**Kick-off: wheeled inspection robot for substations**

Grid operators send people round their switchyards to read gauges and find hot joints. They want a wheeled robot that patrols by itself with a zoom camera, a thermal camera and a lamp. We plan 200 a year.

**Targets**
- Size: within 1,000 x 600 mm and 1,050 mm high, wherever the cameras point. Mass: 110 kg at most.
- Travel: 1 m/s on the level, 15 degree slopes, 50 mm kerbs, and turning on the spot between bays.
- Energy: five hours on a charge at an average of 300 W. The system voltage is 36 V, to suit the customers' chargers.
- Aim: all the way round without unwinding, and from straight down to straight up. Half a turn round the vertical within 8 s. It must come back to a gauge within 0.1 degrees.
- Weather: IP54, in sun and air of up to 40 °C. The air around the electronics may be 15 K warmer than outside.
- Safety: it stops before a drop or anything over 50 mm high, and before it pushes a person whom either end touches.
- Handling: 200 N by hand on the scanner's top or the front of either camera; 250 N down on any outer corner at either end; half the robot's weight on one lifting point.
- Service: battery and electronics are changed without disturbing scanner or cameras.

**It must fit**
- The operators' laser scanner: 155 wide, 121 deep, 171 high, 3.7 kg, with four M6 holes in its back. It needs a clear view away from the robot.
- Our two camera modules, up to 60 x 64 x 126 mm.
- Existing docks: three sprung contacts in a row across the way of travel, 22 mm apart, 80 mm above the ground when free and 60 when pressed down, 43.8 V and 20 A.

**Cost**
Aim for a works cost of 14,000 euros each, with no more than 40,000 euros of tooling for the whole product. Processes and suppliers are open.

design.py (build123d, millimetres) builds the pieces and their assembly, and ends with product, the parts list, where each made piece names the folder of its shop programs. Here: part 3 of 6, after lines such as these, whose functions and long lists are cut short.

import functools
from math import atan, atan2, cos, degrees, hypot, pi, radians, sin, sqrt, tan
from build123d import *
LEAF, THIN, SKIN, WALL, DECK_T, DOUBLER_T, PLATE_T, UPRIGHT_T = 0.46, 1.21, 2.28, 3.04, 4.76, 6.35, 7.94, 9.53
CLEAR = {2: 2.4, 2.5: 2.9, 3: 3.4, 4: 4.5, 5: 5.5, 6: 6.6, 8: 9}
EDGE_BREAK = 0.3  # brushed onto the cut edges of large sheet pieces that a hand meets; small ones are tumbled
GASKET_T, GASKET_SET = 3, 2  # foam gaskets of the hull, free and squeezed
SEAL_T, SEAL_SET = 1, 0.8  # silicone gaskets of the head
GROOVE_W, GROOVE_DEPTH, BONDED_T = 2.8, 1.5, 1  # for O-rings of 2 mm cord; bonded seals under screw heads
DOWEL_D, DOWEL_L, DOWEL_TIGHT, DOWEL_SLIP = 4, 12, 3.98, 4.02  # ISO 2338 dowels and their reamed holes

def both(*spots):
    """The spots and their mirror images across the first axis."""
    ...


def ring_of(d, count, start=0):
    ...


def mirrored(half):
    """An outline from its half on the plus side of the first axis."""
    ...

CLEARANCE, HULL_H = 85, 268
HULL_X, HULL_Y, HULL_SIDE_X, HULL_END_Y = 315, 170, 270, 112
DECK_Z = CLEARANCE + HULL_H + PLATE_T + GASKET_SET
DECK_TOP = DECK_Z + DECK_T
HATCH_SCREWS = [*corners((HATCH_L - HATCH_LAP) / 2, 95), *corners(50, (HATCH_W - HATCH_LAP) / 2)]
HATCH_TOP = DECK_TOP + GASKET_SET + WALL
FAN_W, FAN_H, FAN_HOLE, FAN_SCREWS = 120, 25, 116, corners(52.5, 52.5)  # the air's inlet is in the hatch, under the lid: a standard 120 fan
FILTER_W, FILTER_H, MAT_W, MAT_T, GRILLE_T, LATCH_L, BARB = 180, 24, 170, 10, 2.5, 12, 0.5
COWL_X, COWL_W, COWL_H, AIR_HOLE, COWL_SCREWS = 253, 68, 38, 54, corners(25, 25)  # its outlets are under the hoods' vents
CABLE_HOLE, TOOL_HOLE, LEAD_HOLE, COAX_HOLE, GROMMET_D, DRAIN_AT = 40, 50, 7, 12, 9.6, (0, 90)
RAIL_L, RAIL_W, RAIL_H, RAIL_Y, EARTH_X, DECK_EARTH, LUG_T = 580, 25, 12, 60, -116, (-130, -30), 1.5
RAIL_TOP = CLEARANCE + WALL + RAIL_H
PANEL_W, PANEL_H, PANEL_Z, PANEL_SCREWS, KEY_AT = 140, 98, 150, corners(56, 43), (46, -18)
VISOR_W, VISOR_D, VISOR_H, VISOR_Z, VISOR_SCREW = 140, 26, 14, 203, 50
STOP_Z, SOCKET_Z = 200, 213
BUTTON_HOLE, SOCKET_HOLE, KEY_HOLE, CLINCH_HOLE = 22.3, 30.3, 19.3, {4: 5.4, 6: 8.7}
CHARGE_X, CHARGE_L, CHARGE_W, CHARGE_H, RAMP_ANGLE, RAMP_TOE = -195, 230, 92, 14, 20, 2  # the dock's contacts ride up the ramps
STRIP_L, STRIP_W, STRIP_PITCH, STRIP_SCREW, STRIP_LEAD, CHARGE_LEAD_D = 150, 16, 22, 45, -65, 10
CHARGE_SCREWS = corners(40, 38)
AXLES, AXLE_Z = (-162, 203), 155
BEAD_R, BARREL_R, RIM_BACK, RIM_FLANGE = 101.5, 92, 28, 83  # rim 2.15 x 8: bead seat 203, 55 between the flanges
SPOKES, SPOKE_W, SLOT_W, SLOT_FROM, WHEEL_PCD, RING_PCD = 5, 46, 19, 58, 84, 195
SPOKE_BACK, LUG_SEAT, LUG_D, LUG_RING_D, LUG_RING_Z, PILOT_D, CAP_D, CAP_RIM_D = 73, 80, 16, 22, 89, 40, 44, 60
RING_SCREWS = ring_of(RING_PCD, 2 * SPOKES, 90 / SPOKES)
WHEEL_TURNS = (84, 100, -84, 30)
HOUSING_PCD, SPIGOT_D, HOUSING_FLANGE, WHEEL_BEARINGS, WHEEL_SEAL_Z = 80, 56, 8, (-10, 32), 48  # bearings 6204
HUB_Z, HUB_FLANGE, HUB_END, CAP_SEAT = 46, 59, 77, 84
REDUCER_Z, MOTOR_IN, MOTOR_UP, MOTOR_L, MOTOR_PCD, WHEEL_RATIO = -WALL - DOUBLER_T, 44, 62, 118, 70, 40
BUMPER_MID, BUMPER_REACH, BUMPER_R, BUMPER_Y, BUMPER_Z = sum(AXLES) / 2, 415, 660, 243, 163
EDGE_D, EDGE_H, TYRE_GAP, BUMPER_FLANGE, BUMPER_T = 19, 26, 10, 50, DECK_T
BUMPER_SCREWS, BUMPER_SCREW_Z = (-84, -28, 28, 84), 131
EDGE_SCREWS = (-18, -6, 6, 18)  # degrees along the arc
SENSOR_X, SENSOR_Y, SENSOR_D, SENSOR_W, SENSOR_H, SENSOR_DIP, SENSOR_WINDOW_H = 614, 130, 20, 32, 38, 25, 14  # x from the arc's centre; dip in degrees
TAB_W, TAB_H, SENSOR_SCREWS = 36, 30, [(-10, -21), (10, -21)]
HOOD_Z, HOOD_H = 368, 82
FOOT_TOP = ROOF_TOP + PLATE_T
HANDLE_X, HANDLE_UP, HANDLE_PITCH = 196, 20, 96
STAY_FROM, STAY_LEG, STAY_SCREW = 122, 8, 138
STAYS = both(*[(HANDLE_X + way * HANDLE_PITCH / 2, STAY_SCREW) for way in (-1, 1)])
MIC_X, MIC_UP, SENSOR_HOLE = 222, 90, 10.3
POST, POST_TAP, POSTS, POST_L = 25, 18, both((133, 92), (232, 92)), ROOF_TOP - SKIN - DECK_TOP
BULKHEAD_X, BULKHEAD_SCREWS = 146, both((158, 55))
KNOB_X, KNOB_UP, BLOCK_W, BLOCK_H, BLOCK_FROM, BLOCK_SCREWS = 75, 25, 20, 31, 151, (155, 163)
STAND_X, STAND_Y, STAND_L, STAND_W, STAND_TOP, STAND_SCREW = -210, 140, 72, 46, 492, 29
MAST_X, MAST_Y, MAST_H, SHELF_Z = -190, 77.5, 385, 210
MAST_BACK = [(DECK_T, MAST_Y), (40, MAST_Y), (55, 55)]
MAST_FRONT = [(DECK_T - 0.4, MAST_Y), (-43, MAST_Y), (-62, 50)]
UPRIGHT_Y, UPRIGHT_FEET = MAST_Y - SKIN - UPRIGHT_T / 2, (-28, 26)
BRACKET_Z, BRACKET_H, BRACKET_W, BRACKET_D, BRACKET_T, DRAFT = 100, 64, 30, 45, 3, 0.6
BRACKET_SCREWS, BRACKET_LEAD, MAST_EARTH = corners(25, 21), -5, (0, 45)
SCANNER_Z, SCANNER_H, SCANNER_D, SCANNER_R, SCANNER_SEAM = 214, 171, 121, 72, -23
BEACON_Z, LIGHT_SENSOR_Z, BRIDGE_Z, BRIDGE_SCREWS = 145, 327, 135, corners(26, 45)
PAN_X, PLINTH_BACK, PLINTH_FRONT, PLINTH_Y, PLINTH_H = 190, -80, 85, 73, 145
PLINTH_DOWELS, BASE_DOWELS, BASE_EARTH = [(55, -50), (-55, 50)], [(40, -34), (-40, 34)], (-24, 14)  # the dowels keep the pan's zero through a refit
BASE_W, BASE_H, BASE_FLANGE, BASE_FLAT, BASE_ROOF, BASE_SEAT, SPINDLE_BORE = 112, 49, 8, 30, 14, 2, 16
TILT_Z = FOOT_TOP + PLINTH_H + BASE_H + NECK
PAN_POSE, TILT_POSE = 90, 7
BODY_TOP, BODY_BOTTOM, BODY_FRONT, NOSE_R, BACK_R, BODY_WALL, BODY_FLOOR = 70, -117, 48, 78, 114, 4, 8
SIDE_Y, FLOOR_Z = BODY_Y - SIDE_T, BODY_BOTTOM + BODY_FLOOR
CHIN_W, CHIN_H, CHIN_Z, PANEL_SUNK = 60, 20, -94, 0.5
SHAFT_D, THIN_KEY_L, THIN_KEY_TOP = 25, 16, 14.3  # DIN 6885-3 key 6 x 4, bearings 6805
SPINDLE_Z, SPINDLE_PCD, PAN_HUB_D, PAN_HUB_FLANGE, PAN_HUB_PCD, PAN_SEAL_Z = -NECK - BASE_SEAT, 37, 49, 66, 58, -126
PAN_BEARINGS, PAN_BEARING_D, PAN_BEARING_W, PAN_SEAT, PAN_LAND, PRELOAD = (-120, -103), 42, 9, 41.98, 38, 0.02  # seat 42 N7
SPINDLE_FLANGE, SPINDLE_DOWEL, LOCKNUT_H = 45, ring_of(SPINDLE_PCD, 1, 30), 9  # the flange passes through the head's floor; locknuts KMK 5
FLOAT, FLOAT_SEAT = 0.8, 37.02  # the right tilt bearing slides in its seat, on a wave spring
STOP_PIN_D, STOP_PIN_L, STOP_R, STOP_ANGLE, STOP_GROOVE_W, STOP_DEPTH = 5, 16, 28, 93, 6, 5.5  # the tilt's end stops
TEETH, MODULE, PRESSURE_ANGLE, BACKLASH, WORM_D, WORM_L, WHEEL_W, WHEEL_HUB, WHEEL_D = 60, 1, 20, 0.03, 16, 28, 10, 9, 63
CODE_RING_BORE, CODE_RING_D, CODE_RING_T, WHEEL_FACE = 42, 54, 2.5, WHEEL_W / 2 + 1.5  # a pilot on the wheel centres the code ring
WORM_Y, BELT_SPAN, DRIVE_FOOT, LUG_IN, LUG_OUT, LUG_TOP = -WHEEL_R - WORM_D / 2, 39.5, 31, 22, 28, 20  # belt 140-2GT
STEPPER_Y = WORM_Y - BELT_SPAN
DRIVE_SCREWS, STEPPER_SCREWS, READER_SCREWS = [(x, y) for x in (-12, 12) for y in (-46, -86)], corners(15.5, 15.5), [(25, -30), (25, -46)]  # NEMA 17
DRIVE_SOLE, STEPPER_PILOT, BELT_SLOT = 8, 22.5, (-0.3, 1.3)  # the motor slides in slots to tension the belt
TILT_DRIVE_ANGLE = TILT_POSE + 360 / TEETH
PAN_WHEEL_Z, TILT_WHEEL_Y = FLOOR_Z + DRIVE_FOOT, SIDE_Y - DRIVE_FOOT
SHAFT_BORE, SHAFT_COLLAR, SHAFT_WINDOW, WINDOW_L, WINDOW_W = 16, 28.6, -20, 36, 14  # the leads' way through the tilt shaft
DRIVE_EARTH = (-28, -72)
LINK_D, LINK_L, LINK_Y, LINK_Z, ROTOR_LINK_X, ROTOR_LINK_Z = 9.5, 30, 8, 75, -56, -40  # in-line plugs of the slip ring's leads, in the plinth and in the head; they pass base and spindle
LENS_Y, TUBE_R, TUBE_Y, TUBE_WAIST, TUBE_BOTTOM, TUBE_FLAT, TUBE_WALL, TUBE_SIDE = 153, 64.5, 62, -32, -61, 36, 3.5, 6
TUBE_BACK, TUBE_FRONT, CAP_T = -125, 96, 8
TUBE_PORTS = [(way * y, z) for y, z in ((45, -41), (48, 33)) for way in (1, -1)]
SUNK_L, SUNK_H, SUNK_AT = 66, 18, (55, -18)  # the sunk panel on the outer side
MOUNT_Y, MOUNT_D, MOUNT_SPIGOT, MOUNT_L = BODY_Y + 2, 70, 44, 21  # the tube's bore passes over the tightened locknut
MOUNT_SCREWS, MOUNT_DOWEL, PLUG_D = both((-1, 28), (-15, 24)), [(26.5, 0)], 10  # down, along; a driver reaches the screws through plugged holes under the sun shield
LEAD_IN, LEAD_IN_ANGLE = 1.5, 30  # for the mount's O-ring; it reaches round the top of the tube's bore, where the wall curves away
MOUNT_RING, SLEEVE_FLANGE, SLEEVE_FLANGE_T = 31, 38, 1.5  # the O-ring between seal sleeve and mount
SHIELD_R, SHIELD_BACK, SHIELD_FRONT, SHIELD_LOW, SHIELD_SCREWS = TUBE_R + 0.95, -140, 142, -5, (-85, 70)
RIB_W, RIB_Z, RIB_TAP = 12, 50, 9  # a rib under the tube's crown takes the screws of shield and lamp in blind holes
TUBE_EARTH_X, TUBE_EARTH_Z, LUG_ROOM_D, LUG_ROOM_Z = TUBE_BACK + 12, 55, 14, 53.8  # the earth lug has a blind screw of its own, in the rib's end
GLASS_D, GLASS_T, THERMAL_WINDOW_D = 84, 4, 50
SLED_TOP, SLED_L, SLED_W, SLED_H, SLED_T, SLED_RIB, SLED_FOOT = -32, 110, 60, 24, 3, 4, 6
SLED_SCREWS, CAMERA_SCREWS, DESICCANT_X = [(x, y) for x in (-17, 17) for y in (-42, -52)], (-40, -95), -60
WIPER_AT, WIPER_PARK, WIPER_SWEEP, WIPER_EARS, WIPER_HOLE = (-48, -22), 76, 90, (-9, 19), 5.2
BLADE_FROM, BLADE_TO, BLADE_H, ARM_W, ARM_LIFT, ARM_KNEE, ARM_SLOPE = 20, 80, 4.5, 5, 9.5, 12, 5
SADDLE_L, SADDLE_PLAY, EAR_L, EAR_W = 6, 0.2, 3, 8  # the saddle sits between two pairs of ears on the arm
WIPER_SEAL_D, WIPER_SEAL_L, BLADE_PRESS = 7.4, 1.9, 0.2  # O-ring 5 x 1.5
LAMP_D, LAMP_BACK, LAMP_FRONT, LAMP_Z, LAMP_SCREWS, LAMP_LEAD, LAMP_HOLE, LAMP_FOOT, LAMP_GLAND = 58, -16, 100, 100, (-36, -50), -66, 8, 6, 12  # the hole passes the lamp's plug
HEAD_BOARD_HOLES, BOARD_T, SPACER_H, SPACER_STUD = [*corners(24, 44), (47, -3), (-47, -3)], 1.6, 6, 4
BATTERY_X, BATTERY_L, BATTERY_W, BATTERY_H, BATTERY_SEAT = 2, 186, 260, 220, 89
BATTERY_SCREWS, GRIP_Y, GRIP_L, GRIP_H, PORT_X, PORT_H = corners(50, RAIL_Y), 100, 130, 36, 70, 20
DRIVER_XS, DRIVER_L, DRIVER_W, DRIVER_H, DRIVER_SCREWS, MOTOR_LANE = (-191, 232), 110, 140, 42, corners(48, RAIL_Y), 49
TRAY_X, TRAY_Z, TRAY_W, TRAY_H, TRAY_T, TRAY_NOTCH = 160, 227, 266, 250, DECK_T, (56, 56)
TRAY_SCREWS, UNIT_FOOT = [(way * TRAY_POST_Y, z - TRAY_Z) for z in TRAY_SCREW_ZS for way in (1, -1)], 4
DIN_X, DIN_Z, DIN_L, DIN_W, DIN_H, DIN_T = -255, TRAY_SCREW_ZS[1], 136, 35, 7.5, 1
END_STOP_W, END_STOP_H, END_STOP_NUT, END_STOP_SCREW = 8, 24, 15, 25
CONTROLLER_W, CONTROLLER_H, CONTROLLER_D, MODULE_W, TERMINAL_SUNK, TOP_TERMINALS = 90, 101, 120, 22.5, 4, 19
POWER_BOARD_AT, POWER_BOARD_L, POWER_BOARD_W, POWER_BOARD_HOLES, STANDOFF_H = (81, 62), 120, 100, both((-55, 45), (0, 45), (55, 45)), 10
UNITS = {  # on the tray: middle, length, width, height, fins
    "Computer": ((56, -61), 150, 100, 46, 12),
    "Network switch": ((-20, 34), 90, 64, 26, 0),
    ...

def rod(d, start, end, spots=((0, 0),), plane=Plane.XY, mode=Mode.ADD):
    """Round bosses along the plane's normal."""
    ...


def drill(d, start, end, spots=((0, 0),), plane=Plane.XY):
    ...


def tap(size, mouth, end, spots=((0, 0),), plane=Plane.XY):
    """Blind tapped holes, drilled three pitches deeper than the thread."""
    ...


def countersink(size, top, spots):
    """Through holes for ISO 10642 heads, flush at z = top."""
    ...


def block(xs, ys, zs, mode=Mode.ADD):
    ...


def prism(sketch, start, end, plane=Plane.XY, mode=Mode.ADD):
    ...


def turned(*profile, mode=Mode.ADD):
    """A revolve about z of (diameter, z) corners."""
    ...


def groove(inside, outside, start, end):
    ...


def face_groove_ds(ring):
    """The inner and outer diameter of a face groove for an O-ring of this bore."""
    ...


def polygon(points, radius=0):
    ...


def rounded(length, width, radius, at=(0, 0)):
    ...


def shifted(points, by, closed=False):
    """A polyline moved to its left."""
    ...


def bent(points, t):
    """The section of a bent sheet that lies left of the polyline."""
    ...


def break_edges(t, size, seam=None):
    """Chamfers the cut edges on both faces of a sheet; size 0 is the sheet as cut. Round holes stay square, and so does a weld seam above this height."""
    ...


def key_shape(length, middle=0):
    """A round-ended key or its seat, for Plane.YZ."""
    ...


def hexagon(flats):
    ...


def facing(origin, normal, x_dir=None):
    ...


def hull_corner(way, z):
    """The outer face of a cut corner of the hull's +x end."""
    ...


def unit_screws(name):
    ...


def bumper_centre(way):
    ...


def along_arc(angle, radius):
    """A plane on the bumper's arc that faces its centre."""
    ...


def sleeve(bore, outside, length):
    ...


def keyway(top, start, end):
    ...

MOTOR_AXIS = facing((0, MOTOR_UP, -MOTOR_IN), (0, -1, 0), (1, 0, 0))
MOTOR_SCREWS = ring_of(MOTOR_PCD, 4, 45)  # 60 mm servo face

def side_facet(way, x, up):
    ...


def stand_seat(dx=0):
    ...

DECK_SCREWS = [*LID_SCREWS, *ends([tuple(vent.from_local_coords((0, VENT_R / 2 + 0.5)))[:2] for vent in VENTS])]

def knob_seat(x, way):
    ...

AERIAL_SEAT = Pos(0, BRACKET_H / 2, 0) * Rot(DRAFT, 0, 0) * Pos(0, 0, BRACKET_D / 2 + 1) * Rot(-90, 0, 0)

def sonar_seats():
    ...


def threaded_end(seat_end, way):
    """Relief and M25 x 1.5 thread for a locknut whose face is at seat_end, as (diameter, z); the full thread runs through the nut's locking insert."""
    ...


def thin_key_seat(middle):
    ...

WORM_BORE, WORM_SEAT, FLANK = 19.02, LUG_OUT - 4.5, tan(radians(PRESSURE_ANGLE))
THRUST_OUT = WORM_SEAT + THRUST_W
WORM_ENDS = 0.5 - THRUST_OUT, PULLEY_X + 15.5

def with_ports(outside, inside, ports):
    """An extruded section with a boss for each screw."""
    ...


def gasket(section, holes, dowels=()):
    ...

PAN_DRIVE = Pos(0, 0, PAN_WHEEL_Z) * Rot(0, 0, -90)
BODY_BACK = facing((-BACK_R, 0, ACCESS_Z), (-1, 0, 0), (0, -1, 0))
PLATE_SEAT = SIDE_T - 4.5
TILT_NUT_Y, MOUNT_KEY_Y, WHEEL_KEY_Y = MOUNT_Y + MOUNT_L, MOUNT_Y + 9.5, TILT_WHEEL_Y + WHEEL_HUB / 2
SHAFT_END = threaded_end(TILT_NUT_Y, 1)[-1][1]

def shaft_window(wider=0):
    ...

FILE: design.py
def make_tilt_shaft():
    shoulder = TILT_WHEEL_Y - WHEEL_FACE
    with BuildPart() as shaft:
        turned((SHAFT_BORE + 2, -SHAFT_END), *threaded_end(-TILT_NUT_Y, -1)[::-1], (SHAFT_D, -SIDE_Y), (SHAFT_COLLAR, -SIDE_Y), (SHAFT_COLLAR, shoulder), (SHAFT_D, shoulder),
               *threaded_end(TILT_NUT_Y, 1), (SHAFT_BORE + 2, SHAFT_END), (SHAFT_BORE, SHAFT_END - 1), (SHAFT_BORE, 1 - SHAFT_END))
        for middle in (-MOUNT_KEY_Y, WHEEL_KEY_Y, MOUNT_KEY_Y):
            thin_key_seat(middle)
        prism(shaft_window(), 0, SHAFT_D, Plane.YZ, Mode.SUBTRACT)
    return shaft.part


def make_shaft_bush():  # lines the window, so that the leads bend over rubber at both of its edges
    seat = SHAFT_COLLAR / 2
    with BuildPart() as bush:
        prism(shaft_window(0.15), SHAFT_BORE / 2 - 1, seat, Plane.YZ)
        prism(shaft_window(1.5), seat, seat + 1.5, Plane.YZ)
        prism(shaft_window(-1), 0, SHAFT_D, Plane.YZ, Mode.SUBTRACT)
        fillet(bush.faces().sort_by(Axis.X)[-1].inner_wires()[0].edges(), 1)
    return bush.part


def make_wheel_spacer():
    return sleeve(SHAFT_D + 0.05, 28.6, DRIVE_FOOT - WHEEL_W / 2 - WHEEL_HUB)


def make_seal_sleeve():
    bore, length = SHAFT_D + 0.05, MOUNT_Y - SIDE_Y - 7
    with BuildPart() as track:
        turned((bore + 0.6, 0), (SLEEVE_FLANGE - 0.6, 0), (SLEEVE_FLANGE, 0.3), (SLEEVE_FLANGE, SLEEVE_FLANGE_T), (28, SLEEVE_FLANGE_T), (28, length - 0.5), (27.4, length),
               (bore + 0.6, length), (bore, length - 0.3), (bore, 0.3))
    return track.part


MOUNT_T = LENS_Y - TUBE_Y - MOUNT_Y
MOUNT_GROOVE_Z = MOUNT_T + round((LEAD_IN / tan(radians(LEAD_IN_ANGLE)) + TUBE_SIDE) / 2, 1)


def make_camera_mount():
    bore, spigot = SHAFT_D + 0.02, MOUNT_SPIGOT - 0.05
    with BuildPart() as mount:
        turned((bore + 1, 0), (MOUNT_D - 2, 0), (MOUNT_D, 1), (MOUNT_D, MOUNT_T), (spigot, MOUNT_T), (spigot, MOUNT_L - 0.5), (spigot - 1, MOUNT_L), (bore, MOUNT_L), (bore, 0.5))
        groove(*face_groove_ds(MOUNT_RING), 0, GROOVE_DEPTH)
        groove(MOUNT_SPIGOT - 2 * GROOVE_DEPTH, MOUNT_SPIGOT, MOUNT_GROOVE_Z - GROOVE_W / 2, MOUNT_GROOVE_Z + GROOVE_W / 2)
        keyway(THIN_KEY_TOP, 0, MOUNT_L)
        drill(4, 0, MOUNT_T, MOUNT_SCREWS)
        drill(DOWEL_SLIP, 0, MOUNT_T, MOUNT_DOWEL)
        drill(STOP_PIN_D - 0.02, 0, MOUNT_T, [(-STOP_R, 0)])
    return mount.part


# ======== Camera housings (profiles: x left, y up)
def tube_profile(wall=0, side=0):
    half = [(TUBE_FLAT, TUBE_BOTTOM), (TUBE_Y, TUBE_WAIST), (TUBE_Y, 0)]
    lower = shifted([*[(-y, z) for y, z in reversed(half)], *half], wall)
    with BuildSketch(mode=Mode.PRIVATE) as profile:
        with Locations(Rot(0, 0, -90)):
            Circle(TUBE_R - wall)
        Rectangle(2 * TUBE_R, TUBE_R, align=(Align.CENTER, Align.MIN), mode=Mode.INTERSECT)
        add(polygon(lower))
        Rectangle(2 * (TUBE_Y - side), 3 * TUBE_R, mode=Mode.INTERSECT)
        fillet(profile.vertices().filter_by_position(Axis.Y, TUBE_BOTTOM, -10), 2 if wall else 5)
        if wall:
            add(rounded(RIB_W, 2 * (TUBE_R - RIB_Z), 1, (0, TUBE_R)), mode=Mode.SUBTRACT)
    return profile.sketch


def tube_section():
    return with_ports(tube_profile(), tube_profile(TUBE_WALL, TUBE_SIDE), TUBE_PORTS)


def camera_tube(way):
    """way: the side on which the tilt shaft enters."""
    prism(tube_section(), TUBE_BACK, TUBE_FRONT, Plane.YZ)
    tap(4, TUBE_FRONT, TUBE_FRONT - 11, TUBE_PORTS, Plane.YZ)
    tap(4, TUBE_BACK, TUBE_BACK + 11, TUBE_PORTS, Plane.YZ)
    with Locations(facing((0, way * TUBE_Y, 0), (0, way, 0))):
        CounterSinkHole(MOUNT_SPIGOT / 2, MOUNT_SPIGOT / 2 + LEAD_IN, TUBE_SIDE, 2 * LEAD_IN_ANGLE)
    for d, spots, side in ((CLEAR[4], MOUNT_SCREWS, -way), (DOWEL_TIGHT, MOUNT_DOWEL, -way), (PLUG_D, MOUNT_SCREWS, way)):
        drill(d, side * TUBE_Y, side * (TUBE_Y - TUBE_SIDE), [(x, -down) for down, x in spots], Plane.XZ)
    prism(rounded(SUNK_L, SUNK_H, 3.2, SUNK_AT), way * (TUBE_Y - PANEL_SUNK), way * TUBE_Y, Plane.XZ, Mode.SUBTRACT)
    tap(4, TUBE_R, TUBE_R - RIB_TAP, [(x, 0) for x in SHIELD_SCREWS])


def make_zoom_tube():
    with BuildPart() as tube:
        camera_tube(1)
        tap(4, TUBE_R, TUBE_R - RIB_TAP, [(x, 0) for x in LAMP_SCREWS])
        drill(LAMP_HOLE, RIB_Z, TUBE_R, [(LAMP_LEAD, 0)])
        drill(LUG_ROOM_D, TUBE_BACK, TUBE_EARTH_X, [(0, LUG_ROOM_Z)], Plane.YZ)
        tap(4, TUBE_EARTH_X, TUBE_EARTH_X + 8, [(0, TUBE_EARTH_Z)], Plane.YZ)
    return tube.part


def make_thermal_tube():
    with BuildPart() as tube:
        camera_tube(-1)
    return tube.part


def make_cap_gasket():
    return gasket(tube_section(), TUBE_PORTS)


def end_cap():
    prism(tube_profile(), 0, CAP_T)
    chamfer(BuildPart._get_context().edges().group_by(Axis.Z)[-1], 1)
    countersink(4, CAP_T, TUBE_PORTS)


def window_cap():
    end_cap()
    drill(GLASS_D - 12, 0, CAP_T)
    drill(GLASS_D, CAP_T - GLASS_T, CAP_T)
    tap(3, 0, 4.8, SLED_SCREWS)


def make_rear_cap():
    with BuildPart() as cap:
        end_cap()
        tap(3, 0, 4.8, HEAD_BOARD_HOLES)
    return cap.part


def make_thermal_cap():
    with BuildPart() as cap:
        window_cap()
    return cap.part


def make_zoom_cap():
    with BuildPart() as cap:
        window_cap()
        drill(WIPER_HOLE, 0, CAP_T, [WIPER_AT])
        drill(WIPER_SEAL_D, 0, WIPER_SEAL_L, [WIPER_AT])
        tap(2, 0, 4.5, [(WIPER_AT[0], WIPER_AT[1] + z) for z in WIPER_EARS])
    return cap.part


def make_thermal_bezel():
    with BuildPart() as bezel:
        turned((THERMAL_WINDOW_D + 0.2, 0), (GLASS_D - 0.2, 0), (GLASS_D - 0.2, GLASS_T), (THERMAL_WINDOW_D - 3, GLASS_T), (THERMAL_WINDOW_D - 5, GLASS_T - 1),
               (THERMAL_WINDOW_D - 5, 2.5), (THERMAL_WINDOW_D + 0.2, 2.5))
    return bezel.part


def sled_hollow():
    """Between the two ribs, seen from below; it is open at the tail, for the driver to the foot's screws."""
    return rounded(SLED_W - 2 * SLED_RIB, SLED_L + 10, 5, (0, -SLED_FOOT - (SLED_L + 10) / 2))


def make_camera_sled():  # a channel on a thick foot: the line of sight dips under 0.005 degrees a g. Behind the cap, in its coordinates
    with BuildPart() as sled:
        block((-SLED_W / 2, SLED_W / 2), (SLED_TOP - SLED_H, SLED_TOP), (-SLED_L, 0))
        prism(sled_hollow(), SLED_T - SLED_TOP, SLED_H - SLED_TOP, Plane.XZ, Mode.SUBTRACT)
        drill(CLEAR[3], -SLED_FOOT, 0, SLED_SCREWS)
        drill(CLEAR[3], -SLED_TOP, SLED_T - SLED_TOP, [(0, z) for z in CAMERA_SCREWS], Plane.XZ)
    return sled.part


def make_camera(width, lens_d, length):
    with BuildPart() as camera:
        prism(rounded(width, -2 * SLED_TOP, 4), -length, -28)
        turned((0, -28), (lens_d, -28), (lens_d, -1), (lens_d - 6, -1), (lens_d - 14, -5), (0, -3))
        block((-8, 8), (-6, 6), (-length - 5, -length))  # keyed socket
        drill(3, -SLED_TOP - 6, -SLED_TOP, [(0, z) for z in CAMERA_SCREWS], Plane.XZ)
    return camera.part


def sun_shield(way, holes, edge):
    """way: the side that is notched for the camera mount."""
    notch, low = MOUNT_D / 2 + 3, SHIELD_LOW
    with BuildLine(Plane.YZ.offset(SHIELD_BACK), mode=Mode.PRIVATE) as section:
        ThreePointArc((-sqrt(SHIELD_R**2 - low**2), low), (0, SHIELD_R), (sqrt(SHIELD_R**2 - low**2), low))
    with BuildPart(mode=Mode.PRIVATE) as trim:
        prism(polygon([(SHIELD_BACK - 1, low - 1), (TUBE_FRONT + CAP_T, low - 1), (SHIELD_FRONT - 10, 30), (SHIELD_FRONT, SHIELD_R + 1), (SHIELD_BACK - 1, SHIELD_R + 1)]), -2 * TUBE_R, 2 * TUBE_R, Plane.XZ)
        block((-notch, notch), (0, way * 2 * TUBE_R), (low - 1, 27), Mode.SUBTRACT)
    face = (Face.extrude(section.edge(), (SHIELD_FRONT - SHIELD_BACK, 0, 0)) & trim.part).face()
    with BuildPart() as shield:
        add(Solid.thicken(face, THIN if face.normal_at().Z > 0 else -THIN))
        break_edges(THIN, edge)
        drill(CLEAR[4], SHIELD_R - 1, SHIELD_R + 2, [(x, 0) for x in holes])
        if way > 0:
            drill(LAMP_HOLE, SHIELD_R - 1, SHIELD_R + 2, [(LAMP_LEAD, 0)])
    return shield.part


def make_zoom_shield(edge=EDGE_BREAK):
    return sun_shield(1, [*SHIELD_SCREWS, *LAMP_SCREWS], edge)


def make_thermal_shield(edge=EDGE_BREAK):
    return sun_shield(-1, SHIELD_SCREWS, edge)


SHIELD_TOP = SHIELD_R + THIN


def make_lamp():
    """z along its beam, y up."""
    sole = SHIELD_TOP - LAMP_Z
    with BuildPart() as lamp:
        turned((0, LAMP_BACK), (LAMP_D - 16, LAMP_BACK), (LAMP_D - 4, LAMP_BACK + 8), (LAMP_D - 4, LAMP_FRONT - 18), (LAMP_D, LAMP_FRONT - 18), (LAMP_D, LAMP_FRONT - 2),
               (LAMP_D - 4, LAMP_FRONT), (LAMP_D - 13, LAMP_FRONT), (LAMP_D - 13, LAMP_FRONT - 3), (LAMP_D - 10, LAMP_FRONT - 3), (LAMP_D - 10, LAMP_FRONT - 6), (0, LAMP_FRONT - 6))
        for z in (LAMP_BACK + 16, LAMP_FRONT - 20):
            groove(LAMP_D - 6, LAMP_D - 3, z, z + 1)
        prism(hexagon(13), LAMP_BACK - 5, LAMP_BACK)  # cable gland
        rod(10, LAMP_BACK - LAMP_GLAND, LAMP_BACK - 5)
        rod(8, -12, 12, [(sole + 4.5, 4)], Plane.YZ)  # the foot's hinge screw
        block((-9, 9), (sole, sole + LAMP_FOOT), (LAMP_SCREWS[1] - 8, 20))
        block((-9, 9), (sole, -20), (LAMP_BACK + 4, 20))
        drill(CLEAR[4], -sole - LAMP_FOOT, -sole, [(0, z) for z in LAMP_SCREWS], Plane.XZ)
    return lamp.part


def make_lamp_lens():
    with BuildPart() as lens:
        rod(LAMP_D - 10, 0, 3)
        with Locations(*[(x, y, 3) for x, y in ring_of(24, 3, 30)]):
            Cone(9, 5, 2, align=(Align.CENTER, Align.CENTER, Align.MIN))
    return lens.part


def make_wiper_servo():
    with BuildPart() as servo:
        block((-6, 6), (-6, 16), (-26, 0))
        block((-4, 4), (WIPER_EARS[0] - 3, WIPER_EARS[1] + 3), (-2, 0))
        drill(5.1, -12, 0)
        drill(CLEAR[2], -2, 0, [(0, y) for y in WIPER_EARS])
    return servo.part


ARM_Z = CAP_T + ARM_LIFT
SADDLE_X = (BLADE_FROM + BLADE_TO) / 2
EAR_X = SADDLE_L / 2 + SADDLE_PLAY + EAR_L / 2
ARM_TIP = SADDLE_X + EAR_X + EAR_L / 2
ARM_LINE = [(-6, 0), (ARM_KNEE, 0), (ARM_TIP + 1, (ARM_KNEE - ARM_TIP - 1) * tan(radians(ARM_SLOPE)))]


def make_wiper_shaft():
    with BuildPart() as shaft:
        rod(5, -11.9, ARM_Z + LEAF - 0.05)
        for way in (1, -1):
            block((-3, 3), (way * 1.9, way * 3), (ARM_Z, ARM_Z + LEAF), Mode.SUBTRACT)
        drill(2.5, ARM_Z - 7, ARM_Z + LEAF)
    return shaft.part

def make_wiper_arm():
    """A leaf spring, whose tip presses on the blade's saddle; its ears stand before and behind the saddle's cheeks, and hold the blade along it."""
    with BuildSketch(mode=Mode.PRIVATE) as plan:
        Circle(5.5)
        add(rounded(SADDLE_X + EAR_X, ARM_W, 0, ((SADDLE_X + EAR_X) / 2, 0)))
        with Locations((SADDLE_X - EAR_X, 0), (SADDLE_X + EAR_X, 0)):
            RectangleRounded(EAR_L, EAR_W, 0.4)
    with BuildSketch(mode=Mode.PRIVATE) as eye:
        Circle(2.6)
        Rectangle(6, 4.0, mode=Mode.INTERSECT)
    with BuildPart() as arm:
        prism(bent(ARM_LINE, LEAF), -6, 6, Plane.XZ)
        prism(plan.sketch, -ARM_LIFT, 1, mode=Mode.INTERSECT)
        prism(eye.sketch, 0, LEAF, mode=Mode.SUBTRACT)
    return arm.part


def make_wiper_blade():
    """z = 0 on the glass. It rocks on its saddle, whose cheeks clip over the arm."""
    crest, cheek = ARM_LIFT - (SADDLE_X - ARM_KNEE) * tan(radians(ARM_SLOPE)), ARM_W / 2 + 0.1
    barb = crest + LEAF + 0.4
    with BuildPart() as blade:
        prism(polygon([(-2, BLADE_H), (2, BLADE_H), (2, 3), (0.4, 2), (0.3, -BLADE_PRESS), (-0.3, -BLADE_PRESS), (-0.4, 2), (-2, 3)]), BLADE_FROM, BLADE_TO, Plane.YZ)
        for way in (1, -1):
            prism(polygon([(way * y, z) for y, z in ((0, 3.5), (cheek + 1, 3.5), (cheek + 1, barb + 1), (cheek, barb + 1), (cheek - 0.5, barb), (cheek, barb), (cheek, BLADE_H + 0.5), (0, BLADE_H + 0.5))]),
                  SADDLE_X - SADDLE_L / 2, SADDLE_X + SADDLE_L / 2, Plane.YZ)
        rod(3, -cheek, cheek, [(SADDLE_X, crest - 1.5)], Plane.XZ)
    return blade.part


# ======== Standard parts and bought units
HEADS = {"ISO4762": {2: (3.8, 2), 2.5: (4.5, 2.5), 3: (5.5, 3), 4: (7, 4), 5: (8.5, 5), 6: (10, 6), 8: (13, 8)},
         "ISO7380": {2.5: (4.7, 1.5), 3: (5.7, 1.65), 4: (7.6, 2.2), 5: (9.5, 2.75), 6: (10.5, 3.3), 8: (14, 4.4)}, "TAPPING": {3.5: (6.6, 2.9)}}


@functools.cache
def make_screw(standard, d, length):
    tip = [(d, 0.12 * d - length), (0.77 * d, -length), (0, -length)]
    with BuildPart() as screw:
        if standard == "ISO4026":
            top = 0
            turned((0, 0), (d, 0), *tip)
        elif standard == "ISO10642":
            top = 0
            turned((0, 0), (2.24 * d, 0), (d, -0.62 * d), *tip)
        else:
            head, top = HEADS[standard][d]
            crown = [(0.9 * head, top), (head, 0.9 * top)] if standard == "ISO4762" else [(0.45 * head, top), (0.9 * head, 0.4 * top), (head, 0.15 * top)]
            turned((0, top), *crown, (head, 0), (d, 0), *([(d, 0.8 * d - length), (0.2 * d, -length), (0, -length)] if standard == "TAPPING" else tip))
        prism(hexagon({"ISO4762": 0.78, "ISO4026": 0.5}.get(standard, 0.62) * d), top - (0.5 * top or 0.44 * d), top, mode=Mode.SUBTRACT)
    return screw.part


def make_ring(bore, outside, width):
    with BuildPart() as ring:
        rod(outside, 0, width)
        if bore:
            drill(bore, 0, width)
    return ring.part


def make_flanged_ring():
    with BuildPart() as ring:
        turned((12.2, 0), (19, 0), (19, 4.5), (22, 4.5), (22, 6), (12.2, 6))
    return ring.part


def make_dowel(d, length):
    lead_in = d / 10
    return make_turned_part((0, 0), (d - 2 * lead_in, 0), (d, lead_in), (d, length - lead_in), (d - 2 * lead_in, length), (0, length))


def make_wave_spring():  # as fitted; it is 2 high when free
    strip = 0.4
    rims = [Edge.make_spline([Vector(x, y, (FLOAT - strip) * (1 + cos(k * pi / 4)) / 2) for k, (x, y) in enumerate(ring_of(d, 24))], periodic=True) for d in (30.2, 36.7)]
    with BuildPart() as spring:
        add(Solid.extrude(Face.make_surface_from_curves(*rims), (0, 0, strip)))
    return spring.part


def make_lip_seal(shaft, outside, width):
    with BuildPart() as seal:
        turned((shaft, 1), (shaft + 2, 1), (shaft + 2.4, width - 1.5), (outside - 3, width - 1.5), (outside - 3, 0), (outside, 0), (outside, width), (shaft + 1, width))
    return seal.part


def make_o_ring(bore, cord):
    with BuildPart() as ring:
        Torus((bore + cord) / 2, cord / 2)
    return ring.part


def make_key(length, height):
    with BuildPart() as key:
        prism(key_shape(length), 0, height, Plane.YZ)
    return key.part


def make_locknut():
    with BuildPart() as nut:
        turned((SHAFT_D, 0), (32, 0), (38, 1.7), (38, LOCKNUT_H), (SHAFT_D, LOCKNUT_H))
        with PolarLocations(19, 4):
            Box(4, 5, 2 * LOCKNUT_H, mode=Mode.SUBTRACT)
    return nut.part


def make_nut(d, flats, height):
    with BuildPart() as nut:
        prism(hexagon(flats), 0, height)
        drill(d, 0, height)
    return nut.part


def make_turned_part(*profile):
    with BuildPart() as part:
        turned(*profile)
    return part.part


CLINCH_SHANK, CLINCH_NUTS = 1.4, {4: (7.9, 5.2, 11.2, 7.1), 6: (11, 7.8, 13, 7.8)}  # self-clinching blind nuts, type BS: collar, barrel, length, thread


def make_clinch_nut(size):  # its closed end keeps water out of the hull
    collar, barrel, length, thread = CLINCH_NUTS[size]
    bottom = thread + 1.5 - CLINCH_SHANK
    return make_turned_part((size, -CLINCH_SHANK), (CLINCH_HOLE[size], -CLINCH_SHANK), (CLINCH_HOLE[size], 0), (collar, 0), (collar, 2), (barrel, 2), (barrel, length), (0, length), (0, bottom), (size, bottom))


def make_lead_grommet(tail):
    waist = LEAD_HOLE + 0.6  # squeezed in its hole
    return make_turned_part((4, -1.5), (GROMMET_D, -1.5), (GROMMET_D, 0), (waist, 0), (waist, WALL), (GROMMET_D, WALL), (GROMMET_D, WALL + tail), (4, WALL + tail))


def make_drain_valve():  # a duckbill, drawn shut
    waist = LEAD_HOLE + 0.6
    return make_turned_part((4, WALL + 1), (GROMMET_D, WALL + 1), (GROMMET_D, WALL), (waist, WALL), (waist, 0), (GROMMET_D, 0), (GROMMET_D, -1.5), (4, -9), (0, -9), (0, -7), (4, -1.5))


def make_air_cowl():  # an outlet under a rain hood, open under its eaves; it holds nothing that needs changing
    with BuildPart() as cowl:
        prism(rounded(COWL_W - 6, COWL_W - 6, 5), 0, COWL_H)
        prism(rounded(COWL_W, COWL_W, 6), COWL_H - 4, COWL_H)
        drill(AIR_HOLE, 0, COWL_H - 3)
        for plane in (Plane.YZ, Plane.XZ):
            prism(rounded(36, 18, 3, (0, COWL_H - 13)), -COWL_W, COWL_W, plane, Mode.SUBTRACT)
        drill(4, 0, 10, COWL_SCREWS)
    return cowl.part


MAT_Z, LATCH_Z = FILTER_H - MAT_T - 1, FILTER_H - LATCH_L


def make_filter_frame():  # its wall is a kerb against water on the hatch; the mat lies on a ledge and four bosses
    with BuildPart() as frame:
        prism(rounded(FILTER_W - 2, FILTER_W - 2, 5), 0, LATCH_Z)
        prism(rounded(FILTER_W, FILTER_W, 6), LATCH_Z, FILTER_H)
        prism(rounded(MAT_W, MAT_W, 3), MAT_Z, FILTER_H, mode=Mode.SUBTRACT)
        prism(rounded(MAT_W - 10, MAT_W - 10, 3), 2, MAT_Z, mode=Mode.SUBTRACT)
        drill(FAN_HOLE, 0, 2)
        rod(10, 0, MAT_Z, FAN_SCREWS)
        with Locations((0, 0, MAT_Z - 2)):
            with PolarLocations(0, 2, angular_range=180):
                Box(MAT_W, 3, 4)
        drill(4, 0, 10, FAN_SCREWS)
    return frame.part


def make_filter_mat():  # squeezed into its frame; with the lid and the grille off it lifts out
    with BuildPart() as mat:
        prism(rounded(MAT_W + 1, MAT_W + 1, 3.5), 0, MAT_T)
    return mat.part


def make_filter_grille():  # two latches snap under the frame's rim
    side, catch = FILTER_W / 2 + 0.1, -LATCH_L - 0.1
    with BuildPart() as grille:
        prism(rounded(FILTER_W + 3.2, FILTER_W + 3.2, 7), 0, GRILLE_T)
        with BuildSketch():
            with GridLocations(MAT_W / 2 - 2, 13, 2, 13):
                RectangleRounded(MAT_W / 2 - 6, 10, 2)
        extrude(amount=GRILLE_T, mode=Mode.SUBTRACT)
        for way in (1, -1):
            prism(polygon([(way * y, z) for y, z in ((side, 0), (side, catch), (side - 0.1 - BARB, catch), (side + 0.6, catch - 3), (side + 1.5, catch - 3), (side + 1.5, 0))]), -12, 12, Plane.YZ)
    return grille.part


def make_fan():  # its rotor and finger guard are drawn as one grille
    with BuildPart() as fan:
        prism(rounded(FAN_W, FAN_W, 7), 0, FAN_H)
        for inside in range(44, FAN_HOLE, 12):
            groove(inside, inside + 10, 0, FAN_H)
        with PolarLocations(0, 2, angular_range=180):
            Box(FAN_W - 2, 3, 3, align=(Align.CENTER, Align.CENTER, Align.MIN))
        drill(CLEAR[4], 0, FAN_H, FAN_SCREWS)
    return fan.part


def make_cable_entry(leads):  # slit from each hole to its edge, so that the leads are laid in with their plugs on; the slits aren't drawn
    lip, waist = CABLE_HOLE + 5, CABLE_HOLE + 1
    with BuildPart() as entry:
        turned((32, -2), (lip, -2), (lip, 0), (waist, 0), (waist, DECK_T), (lip, DECK_T), (lip, DECK_T + 2), (0, DECK_T + 2), (0, DECK_T - 1), (32, DECK_T - 1))
        for x, y, d in leads.values():
            drill(d, 0, DECK_T + 2, [(x, y)])
    return entry.part


def make_desiccant():
    with BuildPart() as pack:
        prism(rounded(50, 30, 4), 0, 8)
    return pack.part


def make_panel_fitting(thread, length, *head):
    """A button, lamp, socket or aerial: its head on z = 0, its threaded body below."""
    return make_turned_part((0, -length), (thread, -length), (thread, 0), *head)


def make_aerial(length):
    coil = [(2.6, 0.5 * length), (5, 0.5 * length + 2), (5, 0.6 * length), (2.6, 0.6 * length + 2)] if length > 150 else []
    return make_panel_fitting(10, 12, (22, 0), (22, 5), (14, 8), (8, 20), (2.6, 30), *coil, (2.6, length - 6), (4.5, length - 5), (4.5, length), (0, length))


def make_board_spacer():
    with BuildPart() as spacer:
        prism(hexagon(5.5), 0, SPACER_H)
        rod(3, -SPACER_STUD, 0)
        drill(3, 1, SPACER_H)
    return spacer.part


def make_battery():
    with BuildPart() as pack:
        prism(rounded(BATTERY_L, BATTERY_W, 6), 0, BATTERY_H)
        for way in (1, -1):
            side = Plane.XZ.offset(way * GRIP_Y)
            prism(rounded(GRIP_L, 2 * GRIP_H, 14, (0, BATTERY_H)), -9, 9, side)  # handles
            prism(rounded(GRIP_L - 20, GRIP_H - 8, 6, (0, BATTERY_H + (GRIP_H - 8) / 2)), -9, 9, side, Mode.SUBTRACT)
            block((way * (PORT_X - 24), way * PORT_X), (-44, 44), (BATTERY_H, BATTERY_H + PORT_H))  # keyed sockets: power and data behind, charging in front
        drill(CLEAR[6], 0, BATTERY_H, BATTERY_SCREWS)  # steel tubes through the box
        drill(13, BATTERY_SEAT, BATTERY_H, BATTERY_SCREWS)
    return pack.part


def make_servo_driver():
    with BuildPart() as driver:
        block((-DRIVER_L / 2, DRIVER_L / 2), (-DRIVER_W / 2, DRIVER_W / 2), (0, 4))
        block((-DRIVER_L / 2, DRIVER_L / 2), (-MOTOR_LANE - 5, MOTOR_LANE + 5), (4, DRIVER_H - 8))
        for y in (-MOTOR_LANE, 0, MOTOR_LANE):
            block((-44, 44), (y - 5, y + 5), (DRIVER_H - 8, DRIVER_H))  # keyed sockets
        drill(CLEAR[4], 0, 4, DRIVER_SCREWS)
    return driver.part


def make_din_rail():  # x along it, z out from the posts
    web = DIN_W / 2 - 4
    half = [(DIN_W / 2, DIN_H), (web - DIN_T, DIN_H), (web - DIN_T, DIN_T), (0, DIN_T), (0, 0), (web, 0), (web, DIN_H - DIN_T), (DIN_W / 2, DIN_H - DIN_T)]
    with BuildPart() as rail:
        for way in (1, -1):
            prism(polygon([(way * y, z) for y, z in half]), -DIN_L / 2, DIN_L / 2, Plane.YZ)
        drill(CLEAR[5], 0, DIN_T, [(-RAIL_Y, 0), (RAIL_Y, 0)])
    return rail.part


def on_din_rail(width, height, depth):
    """A body whose foot hooks behind both flanges of the rail."""
    block((-width / 2, width / 2), (-height / 2, height / 2), (DIN_H - 3.5, depth))
    block((-width / 2, width / 2), (-DIN_W / 2, DIN_W / 2), (DIN_H - DIN_T, DIN_H), Mode.SUBTRACT)
    block((-width / 2, width / 2), (2 - DIN_W / 2, DIN_W / 2 - 2), (0, DIN_H), Mode.SUBTRACT)


def make_end_stop():  # its screw bears on the rail's web, and draws the hooks against the flanges
    with BuildPart() as stop:
        on_din_rail(END_STOP_W, 44, END_STOP_H)
        drill(3, DIN_H, END_STOP_NUT)
        drill(CLEAR[3], END_STOP_NUT, END_STOP_H)
    return stop.part


def make_safety_controller():  # a base unit two modules wide, a motion monitor and a relay module, with plug-in terminals
    half, top, floor = CONTROLLER_W / 2, CONTROLLER_H / 2, CONTROLLER_D - TERMINAL_SUNK
    with BuildPart() as controller:
        on_din_rail(CONTROLLER_W, CONTROLLER_H, CONTROLLER_D)
        for x in (0, MODULE_W):
            block((x - 0.4, x + 0.4), (-top, top), (CONTROLLER_D - 1, CONTROLLER_D), Mode.SUBTRACT)
        with Locations((0, 0, CONTROLLER_D)):
            with GridLocations(MODULE_W, 1, 4, 1):
                Box(12, CONTROLLER_H - 16, 2 * TERMINAL_SUNK, mode=Mode.SUBTRACT)
        block((3 - half, half - 3), (top - TERMINAL_SUNK, top), (TOP_TERMINALS - 6, TOP_TERMINALS + 6), Mode.SUBTRACT)
        block((3 - half, half - 3), (-top, TERMINAL_SUNK - top), (floor - 68, floor - 56), Mode.SUBTRACT)
    return controller.part


def make_link(lead_d):  # a plug and its socket, mated
    half = LINK_L / 2
    return make_turned_part(*mirrored([(0, half), (lead_d + 1.5, half), (LINK_D, half - 5)]))


def make_unit(name):
    at, length, width, height, fins = UNITS[name]
    with BuildPart() as unit:
        prism(rounded(length, width, 3), 0, height)
        if fins:
            with Locations((0, 0, height)):
                with GridLocations(length / (fins + 1), 1, fins, 1):
                    Box(length / (fins + 1) / 2, width, 12, mode=Mode.SUBTRACT)
        else:
            block((8 - length / 2, length / 2 - 8), (-5, 5), (height - 4, height), Mode.SUBTRACT)  # sockets
        for x, y in unit_screws(name):
            block((x - 5, x + 5), (y - 5, y + 5), (UNIT_FOOT, height), Mode.SUBTRACT)
        drill(CLEAR[4], 0, UNIT_FOOT, unit_screws(name))
    return unit.part


# ======== Where everything stands
def at(frame, spots=((0, 0),), z=0, flip=False):
    """Places on a frame or plane; flipped ones look down its z."""
    frame = frame.location if isinstance(frame, Plane) else frame
    return [frame * Pos(u, v, z) * Rot(180 * flip, 0, 0) for u, v in spots]


def on(frames, spots=((0, 0),), z=0, flip=False):
    return [place for frame in frames for place in at(frame, spots, z, flip)]


FLOOR = Pos(0, 0, 0)
ENDS = [Rot(0, 0, 180), FLOOR]  # front, rear
HULL = Pos(0, 0, CLEARANCE)
NOSE = HULL * ENDS[0]
END_WALLS = [HULL * end * Plane.YZ.offset(HULL_X).location for end in ENDS]
PANEL = END_WALLS[0] * Pos(0, PANEL_Z, GASKET_SET)
VISOR_SPOTS = at(END_WALLS[0], [(y, VISOR_Z + VISOR_H / 2 - 1) for y in (-VISOR_SCREW, VISOR_SCREW)], -WALL, True)
CHARGE_SPOTS = at(HULL * Pos(CHARGE_X, 0, 0), CHARGE_SCREWS, WALL)
CHARGER = Pos(CHARGE_X, 0, CLEARANCE) * Rot(180, 0, 0)
STRIPS = at(CHARGER, [(0, k * STRIP_PITCH) for k in (-1, 0, 1)], CHARGE_H - WALL)
BUMPERS = [end * Pos(0, 0, BUMPER_Z) for end in ENDS]
ARCS = [bumper * Pos(bumper_centre(way) + BUMPER_R, 0, 0) for bumper, way in zip(BUMPERS, (-1, 1))]
SENSORS = on([bumper * Plane.YZ.offset(bumper_centre(way) + SENSOR_X).location for bumper, way in zip(BUMPERS, (-1, 1))], [(-SENSOR_Y, -BUMPER_T), (SENSOR_Y, -BUMPER_T)])
CONTROLLER = Pos(DIN_X, 0, DIN_Z) * Plane.YZ.location
END_STOPS = at(CONTROLLER, [(way * (CONTROLLER_W + END_STOP_W) / 2, 0) for way in (-1, 1)])
BATTERY, TRAY = Pos(BATTERY_X, 0, RAIL_TOP), facing((TRAY_X, 0, TRAY_Z), (-1, 0, 0), (0, -1, 0)).location
DRIVERS = at(FLOOR, [(x, 0) for x in DRIVER_XS], RAIL_TOP)
POWER_BOARD = TRAY * Pos(*POWER_BOARD_AT, STANDOFF_H) * Rot(0, 0, 90)
COWLS, FILTER = on(ENDS, [(COWL_X, 0)], DECK_TOP), Pos(0, 0, HATCH_TOP)
POST_SPOTS, STAY_SPOTS = on(ENDS, POSTS, DECK_Z, True), on(ENDS, STAYS, DECK_Z, True)

WHEEL_NAMES = ["front left wheel", "front right wheel", "rear left wheel", "rear right wheel"]
STATIONS = [facing((x, way * HULL_Y, AXLE_Z), (0, way, 0), (-way, 0, 0)).location for x in AXLES for way in (-1, 1)]
WHEELS = [station * Rot(0, 0, turn) for station, turn in zip(STATIONS, WHEEL_TURNS)]
REDUCERS = on(STATIONS, z=REDUCER_Z)
MOTORS = [reducer * MOTOR_AXIS.location for reducer in REDUCERS]
HOUSING_SPOTS = on(STATIONS, ring_of(HOUSING_PCD, 6), HOUSING_FLANGE)

HOODS = on(ENDS, z=HOOD_Z)
HANDLES = [hood_at * side_facet(way, HANDLE_X, HANDLE_UP).location for hood_at in HOODS for way in (-1, 1)]
KNOBS = [Pos(0, 0, HOOD_Z) * knob_seat(x, way).location for way in (1, -1) for x in (-KNOB_X, KNOB_X)]
BLOCKS = [end * Pos(x, 0, DECK_TOP) for end in ENDS for x in (-KNOB_X, KNOB_X)]
STAND = Pos(STAND_X, STAND_Y, STAND_TOP)

MAST = Pos(MAST_X, 0, FOOT_TOP)
MAST_SIDES = [MAST * Plane.XZ.offset(MAST_Y).location, MAST * Plane.XZ.offset(-MAST_Y).location * Rot(0, 180, 0)]
MAST_REAR = MAST * Plane.YZ.offset(MAST_BACK[-1][0]).location
SCANNER_FACE = MAST * facing((DECK_T, 0, 0), (-1, 0, 0), (0, -1, 0)).location
BRACKETS, SCANNER_AT = on(MAST_SIDES, [(0, BRACKET_Z)]), MAST * Pos(0, 0, SCANNER_Z)

PLINTH = Pos(PAN_X, 0, FOOT_TOP)
PLINTH_REAR = PLINTH * facing((PLINTH_BACK + SKIN, 0, 0), (-1, 0, 0), (0, -1, 0)).location
SONARS = [PLINTH * seat.location for seat in sonar_seats()]
BASE = PLINTH * Pos(0, 0, PLINTH_H)

SPINDLE = Pos(PAN_X, 0, TILT_Z)
HEAD = SPINDLE * Rot(0, 0, PAN_POSE)
CRADLE = HEAD * Rot(0, -TILT_POSE, 0)
SHAFT_ENDS = [CRADLE * facing((0, 0, 0), (0, way, 0), (0, 0, -1)).location for way in (1, -1)]  # left, right
SIDES = [HEAD * Plane.XZ.offset(-SIDE_Y).location, HEAD * Plane.XZ.offset(SIDE_Y).location]
DRIVES = [HEAD * PAN_DRIVE, HEAD * Rot(0, -TILT_DRIVE_ANGLE, 0) * facing((0, TILT_WHEEL_Y, 0), (0, -1, 0), (0, 0, -1)).location]  # pan, tilt
WORM_WHEELS = [SPINDLE * Pos(0, 0, PAN_WHEEL_Z), SHAFT_ENDS[1] * Pos(0, 0, -TILT_WHEEL_Y)]
WORMS, STEPPER_AXES = ([drive * Pos(0, y, 0) * Rot(0, 90, 0) for drive in DRIVES] for y in (WORM_Y, STEPPER_Y))
WORM_BEARINGS, THRUST_BEARINGS = on(WORMS, z=WORM_SEAT), on(WORMS, z=-WORM_SEAT, flip=True)
WORM_TIPS = [place for worm in WORMS for place in (*at(worm, z=WORM_ENDS[1] + 0.5), *at(worm, z=-THRUST_OUT, flip=True))]
RETAINERS = [drive * facing((-THRUST_OUT, WORM_Y, 0), (-1, 0, 0), (0, 1, 0)).location for drive in DRIVES]
PAN_RINGS, TILT_RINGS = [SPINDLE * Pos(0, 0, z) for z in PAN_BEARINGS], on(SHAFT_ENDS, z=SIDE_Y)
ROTOR_LEADS = {"Slip ring": (-21, -4.4), "Network": (-9, -0.2)}  # where each enters the tilt shaft, and its height in the bore
ACCESS = HEAD * BODY_BACK.location
PAN_HUB_SPOTS = at(HEAD, ring_of(PAN_HUB_PCD, 4, 45), BODY_BOTTOM, True)
DRIVE_SPOTS = [*at(DRIVES[0], DRIVE_SCREWS, -DRIVE_FOOT - BODY_FLOOR, True), *at(DRIVES[1], DRIVE_SCREWS, -DRIVE_FOOT - PLATE_SEAT, True)]

HOUSINGS = [CRADLE * Pos(0, way * LENS_Y, 0) for way in (1, -1)]  # thermal, zoom
FRONTS = [housing * Plane.YZ.offset(TUBE_FRONT + SEAL_SET).location for housing in HOUSINGS]
REARS = [housing * facing((TUBE_BACK - SEAL_SET, 0, 0), (-1, 0, 0), (0, -1, 0)).location for housing in HOUSINGS]
BOARD = REARS[1] * Rot(0, 180, 0) * Pos(0, 0, SPACER_H)
MOUNT_SPOTS = on(SHAFT_ENDS, MOUNT_SCREWS, MOUNT_Y + MOUNT_T + TUBE_SIDE)
LAMP = HOUSINGS[1] * Pos(0, 0, LAMP_Z) * Plane.YZ.location
WIPER = FRONTS[1] * Pos(*WIPER_AT, 0) * Rot(0, 0, WIPER_PARK)
EARTHS = [  # hull, deck, mast, pan base, head, zoom camera's housing
    Pos(EARTH_X, RAIL_Y, RAIL_TOP), *at(FLOOR, [DECK_EARTH], DECK_Z, True), *at(MAST * Plane.XZ.location, [MAST_EARTH], UPRIGHT_Y - UPRIGHT_T / 2, True),
    *at(BASE, [BASE_EARTH], BASE_H - BASE_ROOF, True), *at(DRIVES[0], [DRIVE_EARTH], DRIVE_SOLE - DRIVE_FOOT),
    HOUSINGS[1] * facing((TUBE_EARTH_X, 0, TUBE_EARTH_Z), (-1, 0, 0), (0, 1, 0)).location]
SINK, DECK_SINK = (SEAL_SET - SEAL_T) / 2, (GASKET_SET - GASKET_T) / 2

# Panel fittings: places, wall, thread, name of the nut
FITTINGS = {
    "Stop button": (at(NOSE * hull_corner(-1, STOP_Z).location), WALL, 22, "Stop nut"),
    "Charging socket": (at(NOSE * hull_corner(1, SOCKET_Z).location), WALL, 30, "Socket nut"),
    "Key switch": (at(PANEL, [KEY_AT], SKIN), SKIN, 19, "Key nut"),
    "Beacon": (at(MAST * facing((MAST_FRONT[-1][0], 0, BEACON_Z), (-1, 0, 0)).location), SKIN, 22, "Beacon nut"),
    "Light sensor": (at(MAST_REAR, [(0, LIGHT_SENSOR_Z)]), SKIN, 10, "Light sensor nut"),
    "Microphone": (at(HOODS[1] * side_facet(-1, MIC_X, MIC_UP).location), SKIN, 10, "Microphone nut"),
    "Aerial": ([bracket * AERIAL_SEAT for bracket in BRACKETS], BRACKET_T, 10, "Aerial nut"),
    "Short aerial": ([STAND], BRACKET_T, 10, "Short aerial nut"),
}
NUT_H, NUT_FLATS, FINE = 4, {10: 13, 19: 22, 22: 27, 30: 36}, {10: 0.75, 19: 1, 22: 1.5, 30: 1.5}

# Screws: standard, diameter, length, places
# Each screw that enters metal carries a locking and sealing patch, which holds it against shaking and closes holes that are tapped through; it isn't drawn
SCREWS = {
    "Charging block screw": ("ISO7380", 4, 12, on(CHARGE_SPOTS, z=BONDED_T)),
    "Strip screw": ("ISO10642", 4, 12, on(STRIPS, [(-STRIP_SCREW, 0), (STRIP_SCREW, 0)], WALL)),
    "Visor screw": ("TAPPING", 3.5, 13, on(VISOR_SPOTS, z=BONDED_T)),
    "Panel screw": ("ISO7380", 4, 12, at(PANEL, PANEL_SCREWS, SKIN)),
    "Bumper screw": ("ISO4762", 6, 14, on(END_WALLS, [(y, BUMPER_SCREW_Z - CLEARANCE) for y in BUMPER_SCREWS], BUMPER_T)),
    "Edge screw": ("ISO7380", 4, 10, on([arc * along_arc(angle, BUMPER_R).location for arc in ARCS for angle in EDGE_SCREWS], z=WALL)),
    "Sensor screw": ("ISO4762", 3, 8, on(SENSORS, SENSOR_SCREWS, -WALL, True)),
    "End stop screw": ("ISO4762", 3, END_STOP_SCREW, on(END_STOPS, z=DIN_T + END_STOP_SCREW)),
    "DIN rail screw": ("ISO7380", 5, 10, at(CONTROLLER, [(-RAIL_Y, 0), (RAIL_Y, 0)], DIN_T)),
    "Driver screw": ("ISO4762", 4, 12, on(DRIVERS, DRIVER_SCREWS, 4)),
    "Earth screw": ("ISO4762", 4, 8, on(EARTHS, z=LUG_T)),
    "Battery screw": ("ISO4762", 6, 100, at(BATTERY, BATTERY_SCREWS, BATTERY_SEAT)),
    "Tray screw": ("ISO7380", 5, 14, at(TRAY, TRAY_SCREWS, TRAY_T)),
    "Unit screw": ("ISO7380", 4, 8, [place for name in UNITS for place in at(TRAY * Pos(*UNITS[name][0], 0), unit_screws(name), TRAY_T + UNIT_FOOT)]),
    "Power board screw": ("ISO7380", 3, 6, at(POWER_BOARD, POWER_BOARD_HOLES, BOARD_T)),
    "Housing screw": ("ISO4762", 6, 25, on(HOUSING_SPOTS, z=BONDED_T)),
    "Motor screw": ("ISO4762", 4, 16, on(MOTORS, MOTOR_SCREWS, -8, True)),
    "Axle screw": ("ISO7380", 8, 20, on(WHEELS, z=HUB_END + 3)),
    "Wheel screw": ("ISO4762", 8, 20, on(WHEELS, ring_of(WHEEL_PCD, SPOKES), LUG_SEAT)),
    "Ring screw": ("ISO7380", 4, 12, on(WHEELS, RING_SCREWS, RIM_BACK - WALL, True)),
    "Deck screw": ("ISO7380", 5, 14, at(FLOOR, DECK_SCREWS, DECK_TOP)),
    "Hatch screw": ("ISO7380", 4, 10, at(FLOOR, HATCH_SCREWS, HATCH_TOP)),
    "Fan screw": ("ISO4762", 4, 35, at(FILTER, FAN_SCREWS, -WALL - FAN_H, True)),
    "Cowl screw": ("ISO4762", 4, 12, on(COWLS, COWL_SCREWS, -DECK_T, True)),
    "Post screw": ("ISO4762", 6, 20, on(POST_SPOTS, z=BONDED_T)),
    "Foot screw": ("ISO10642", 6, 25, on(ENDS, POSTS, FOOT_TOP)),
    "Bulkhead screw": ("ISO7380", 4, 8, on(ENDS, BULKHEAD_SCREWS, DECK_TOP + SKIN)),
    "Block screw": ("ISO4762", 4, 35, on(BLOCKS, [(0, y) for y in BLOCK_SCREWS], BLOCK_H)),
    "Handle screw": ("ISO4762", 5, 16, on(HANDLES, [(-HANDLE_PITCH / 2, 0), (HANDLE_PITCH / 2, 0)], -SKIN - STAY_LEG, True)),
    "Stay screw": ("ISO7380", 5, 16, on(STAY_SPOTS, z=BONDED_T)),
    "Stand screw": ("TAPPING", 3.5, 9.5, at(HOODS[0] * stand_seat().location, [(-STAND_SCREW, 0), (STAND_SCREW, 0)], -SKIN, True)),
    "Upright screw": ("ISO4762", 5, 20, at(MAST, both(*[(x, UPRIGHT_Y) for x in UPRIGHT_FEET]), -PLATE_T, True)),
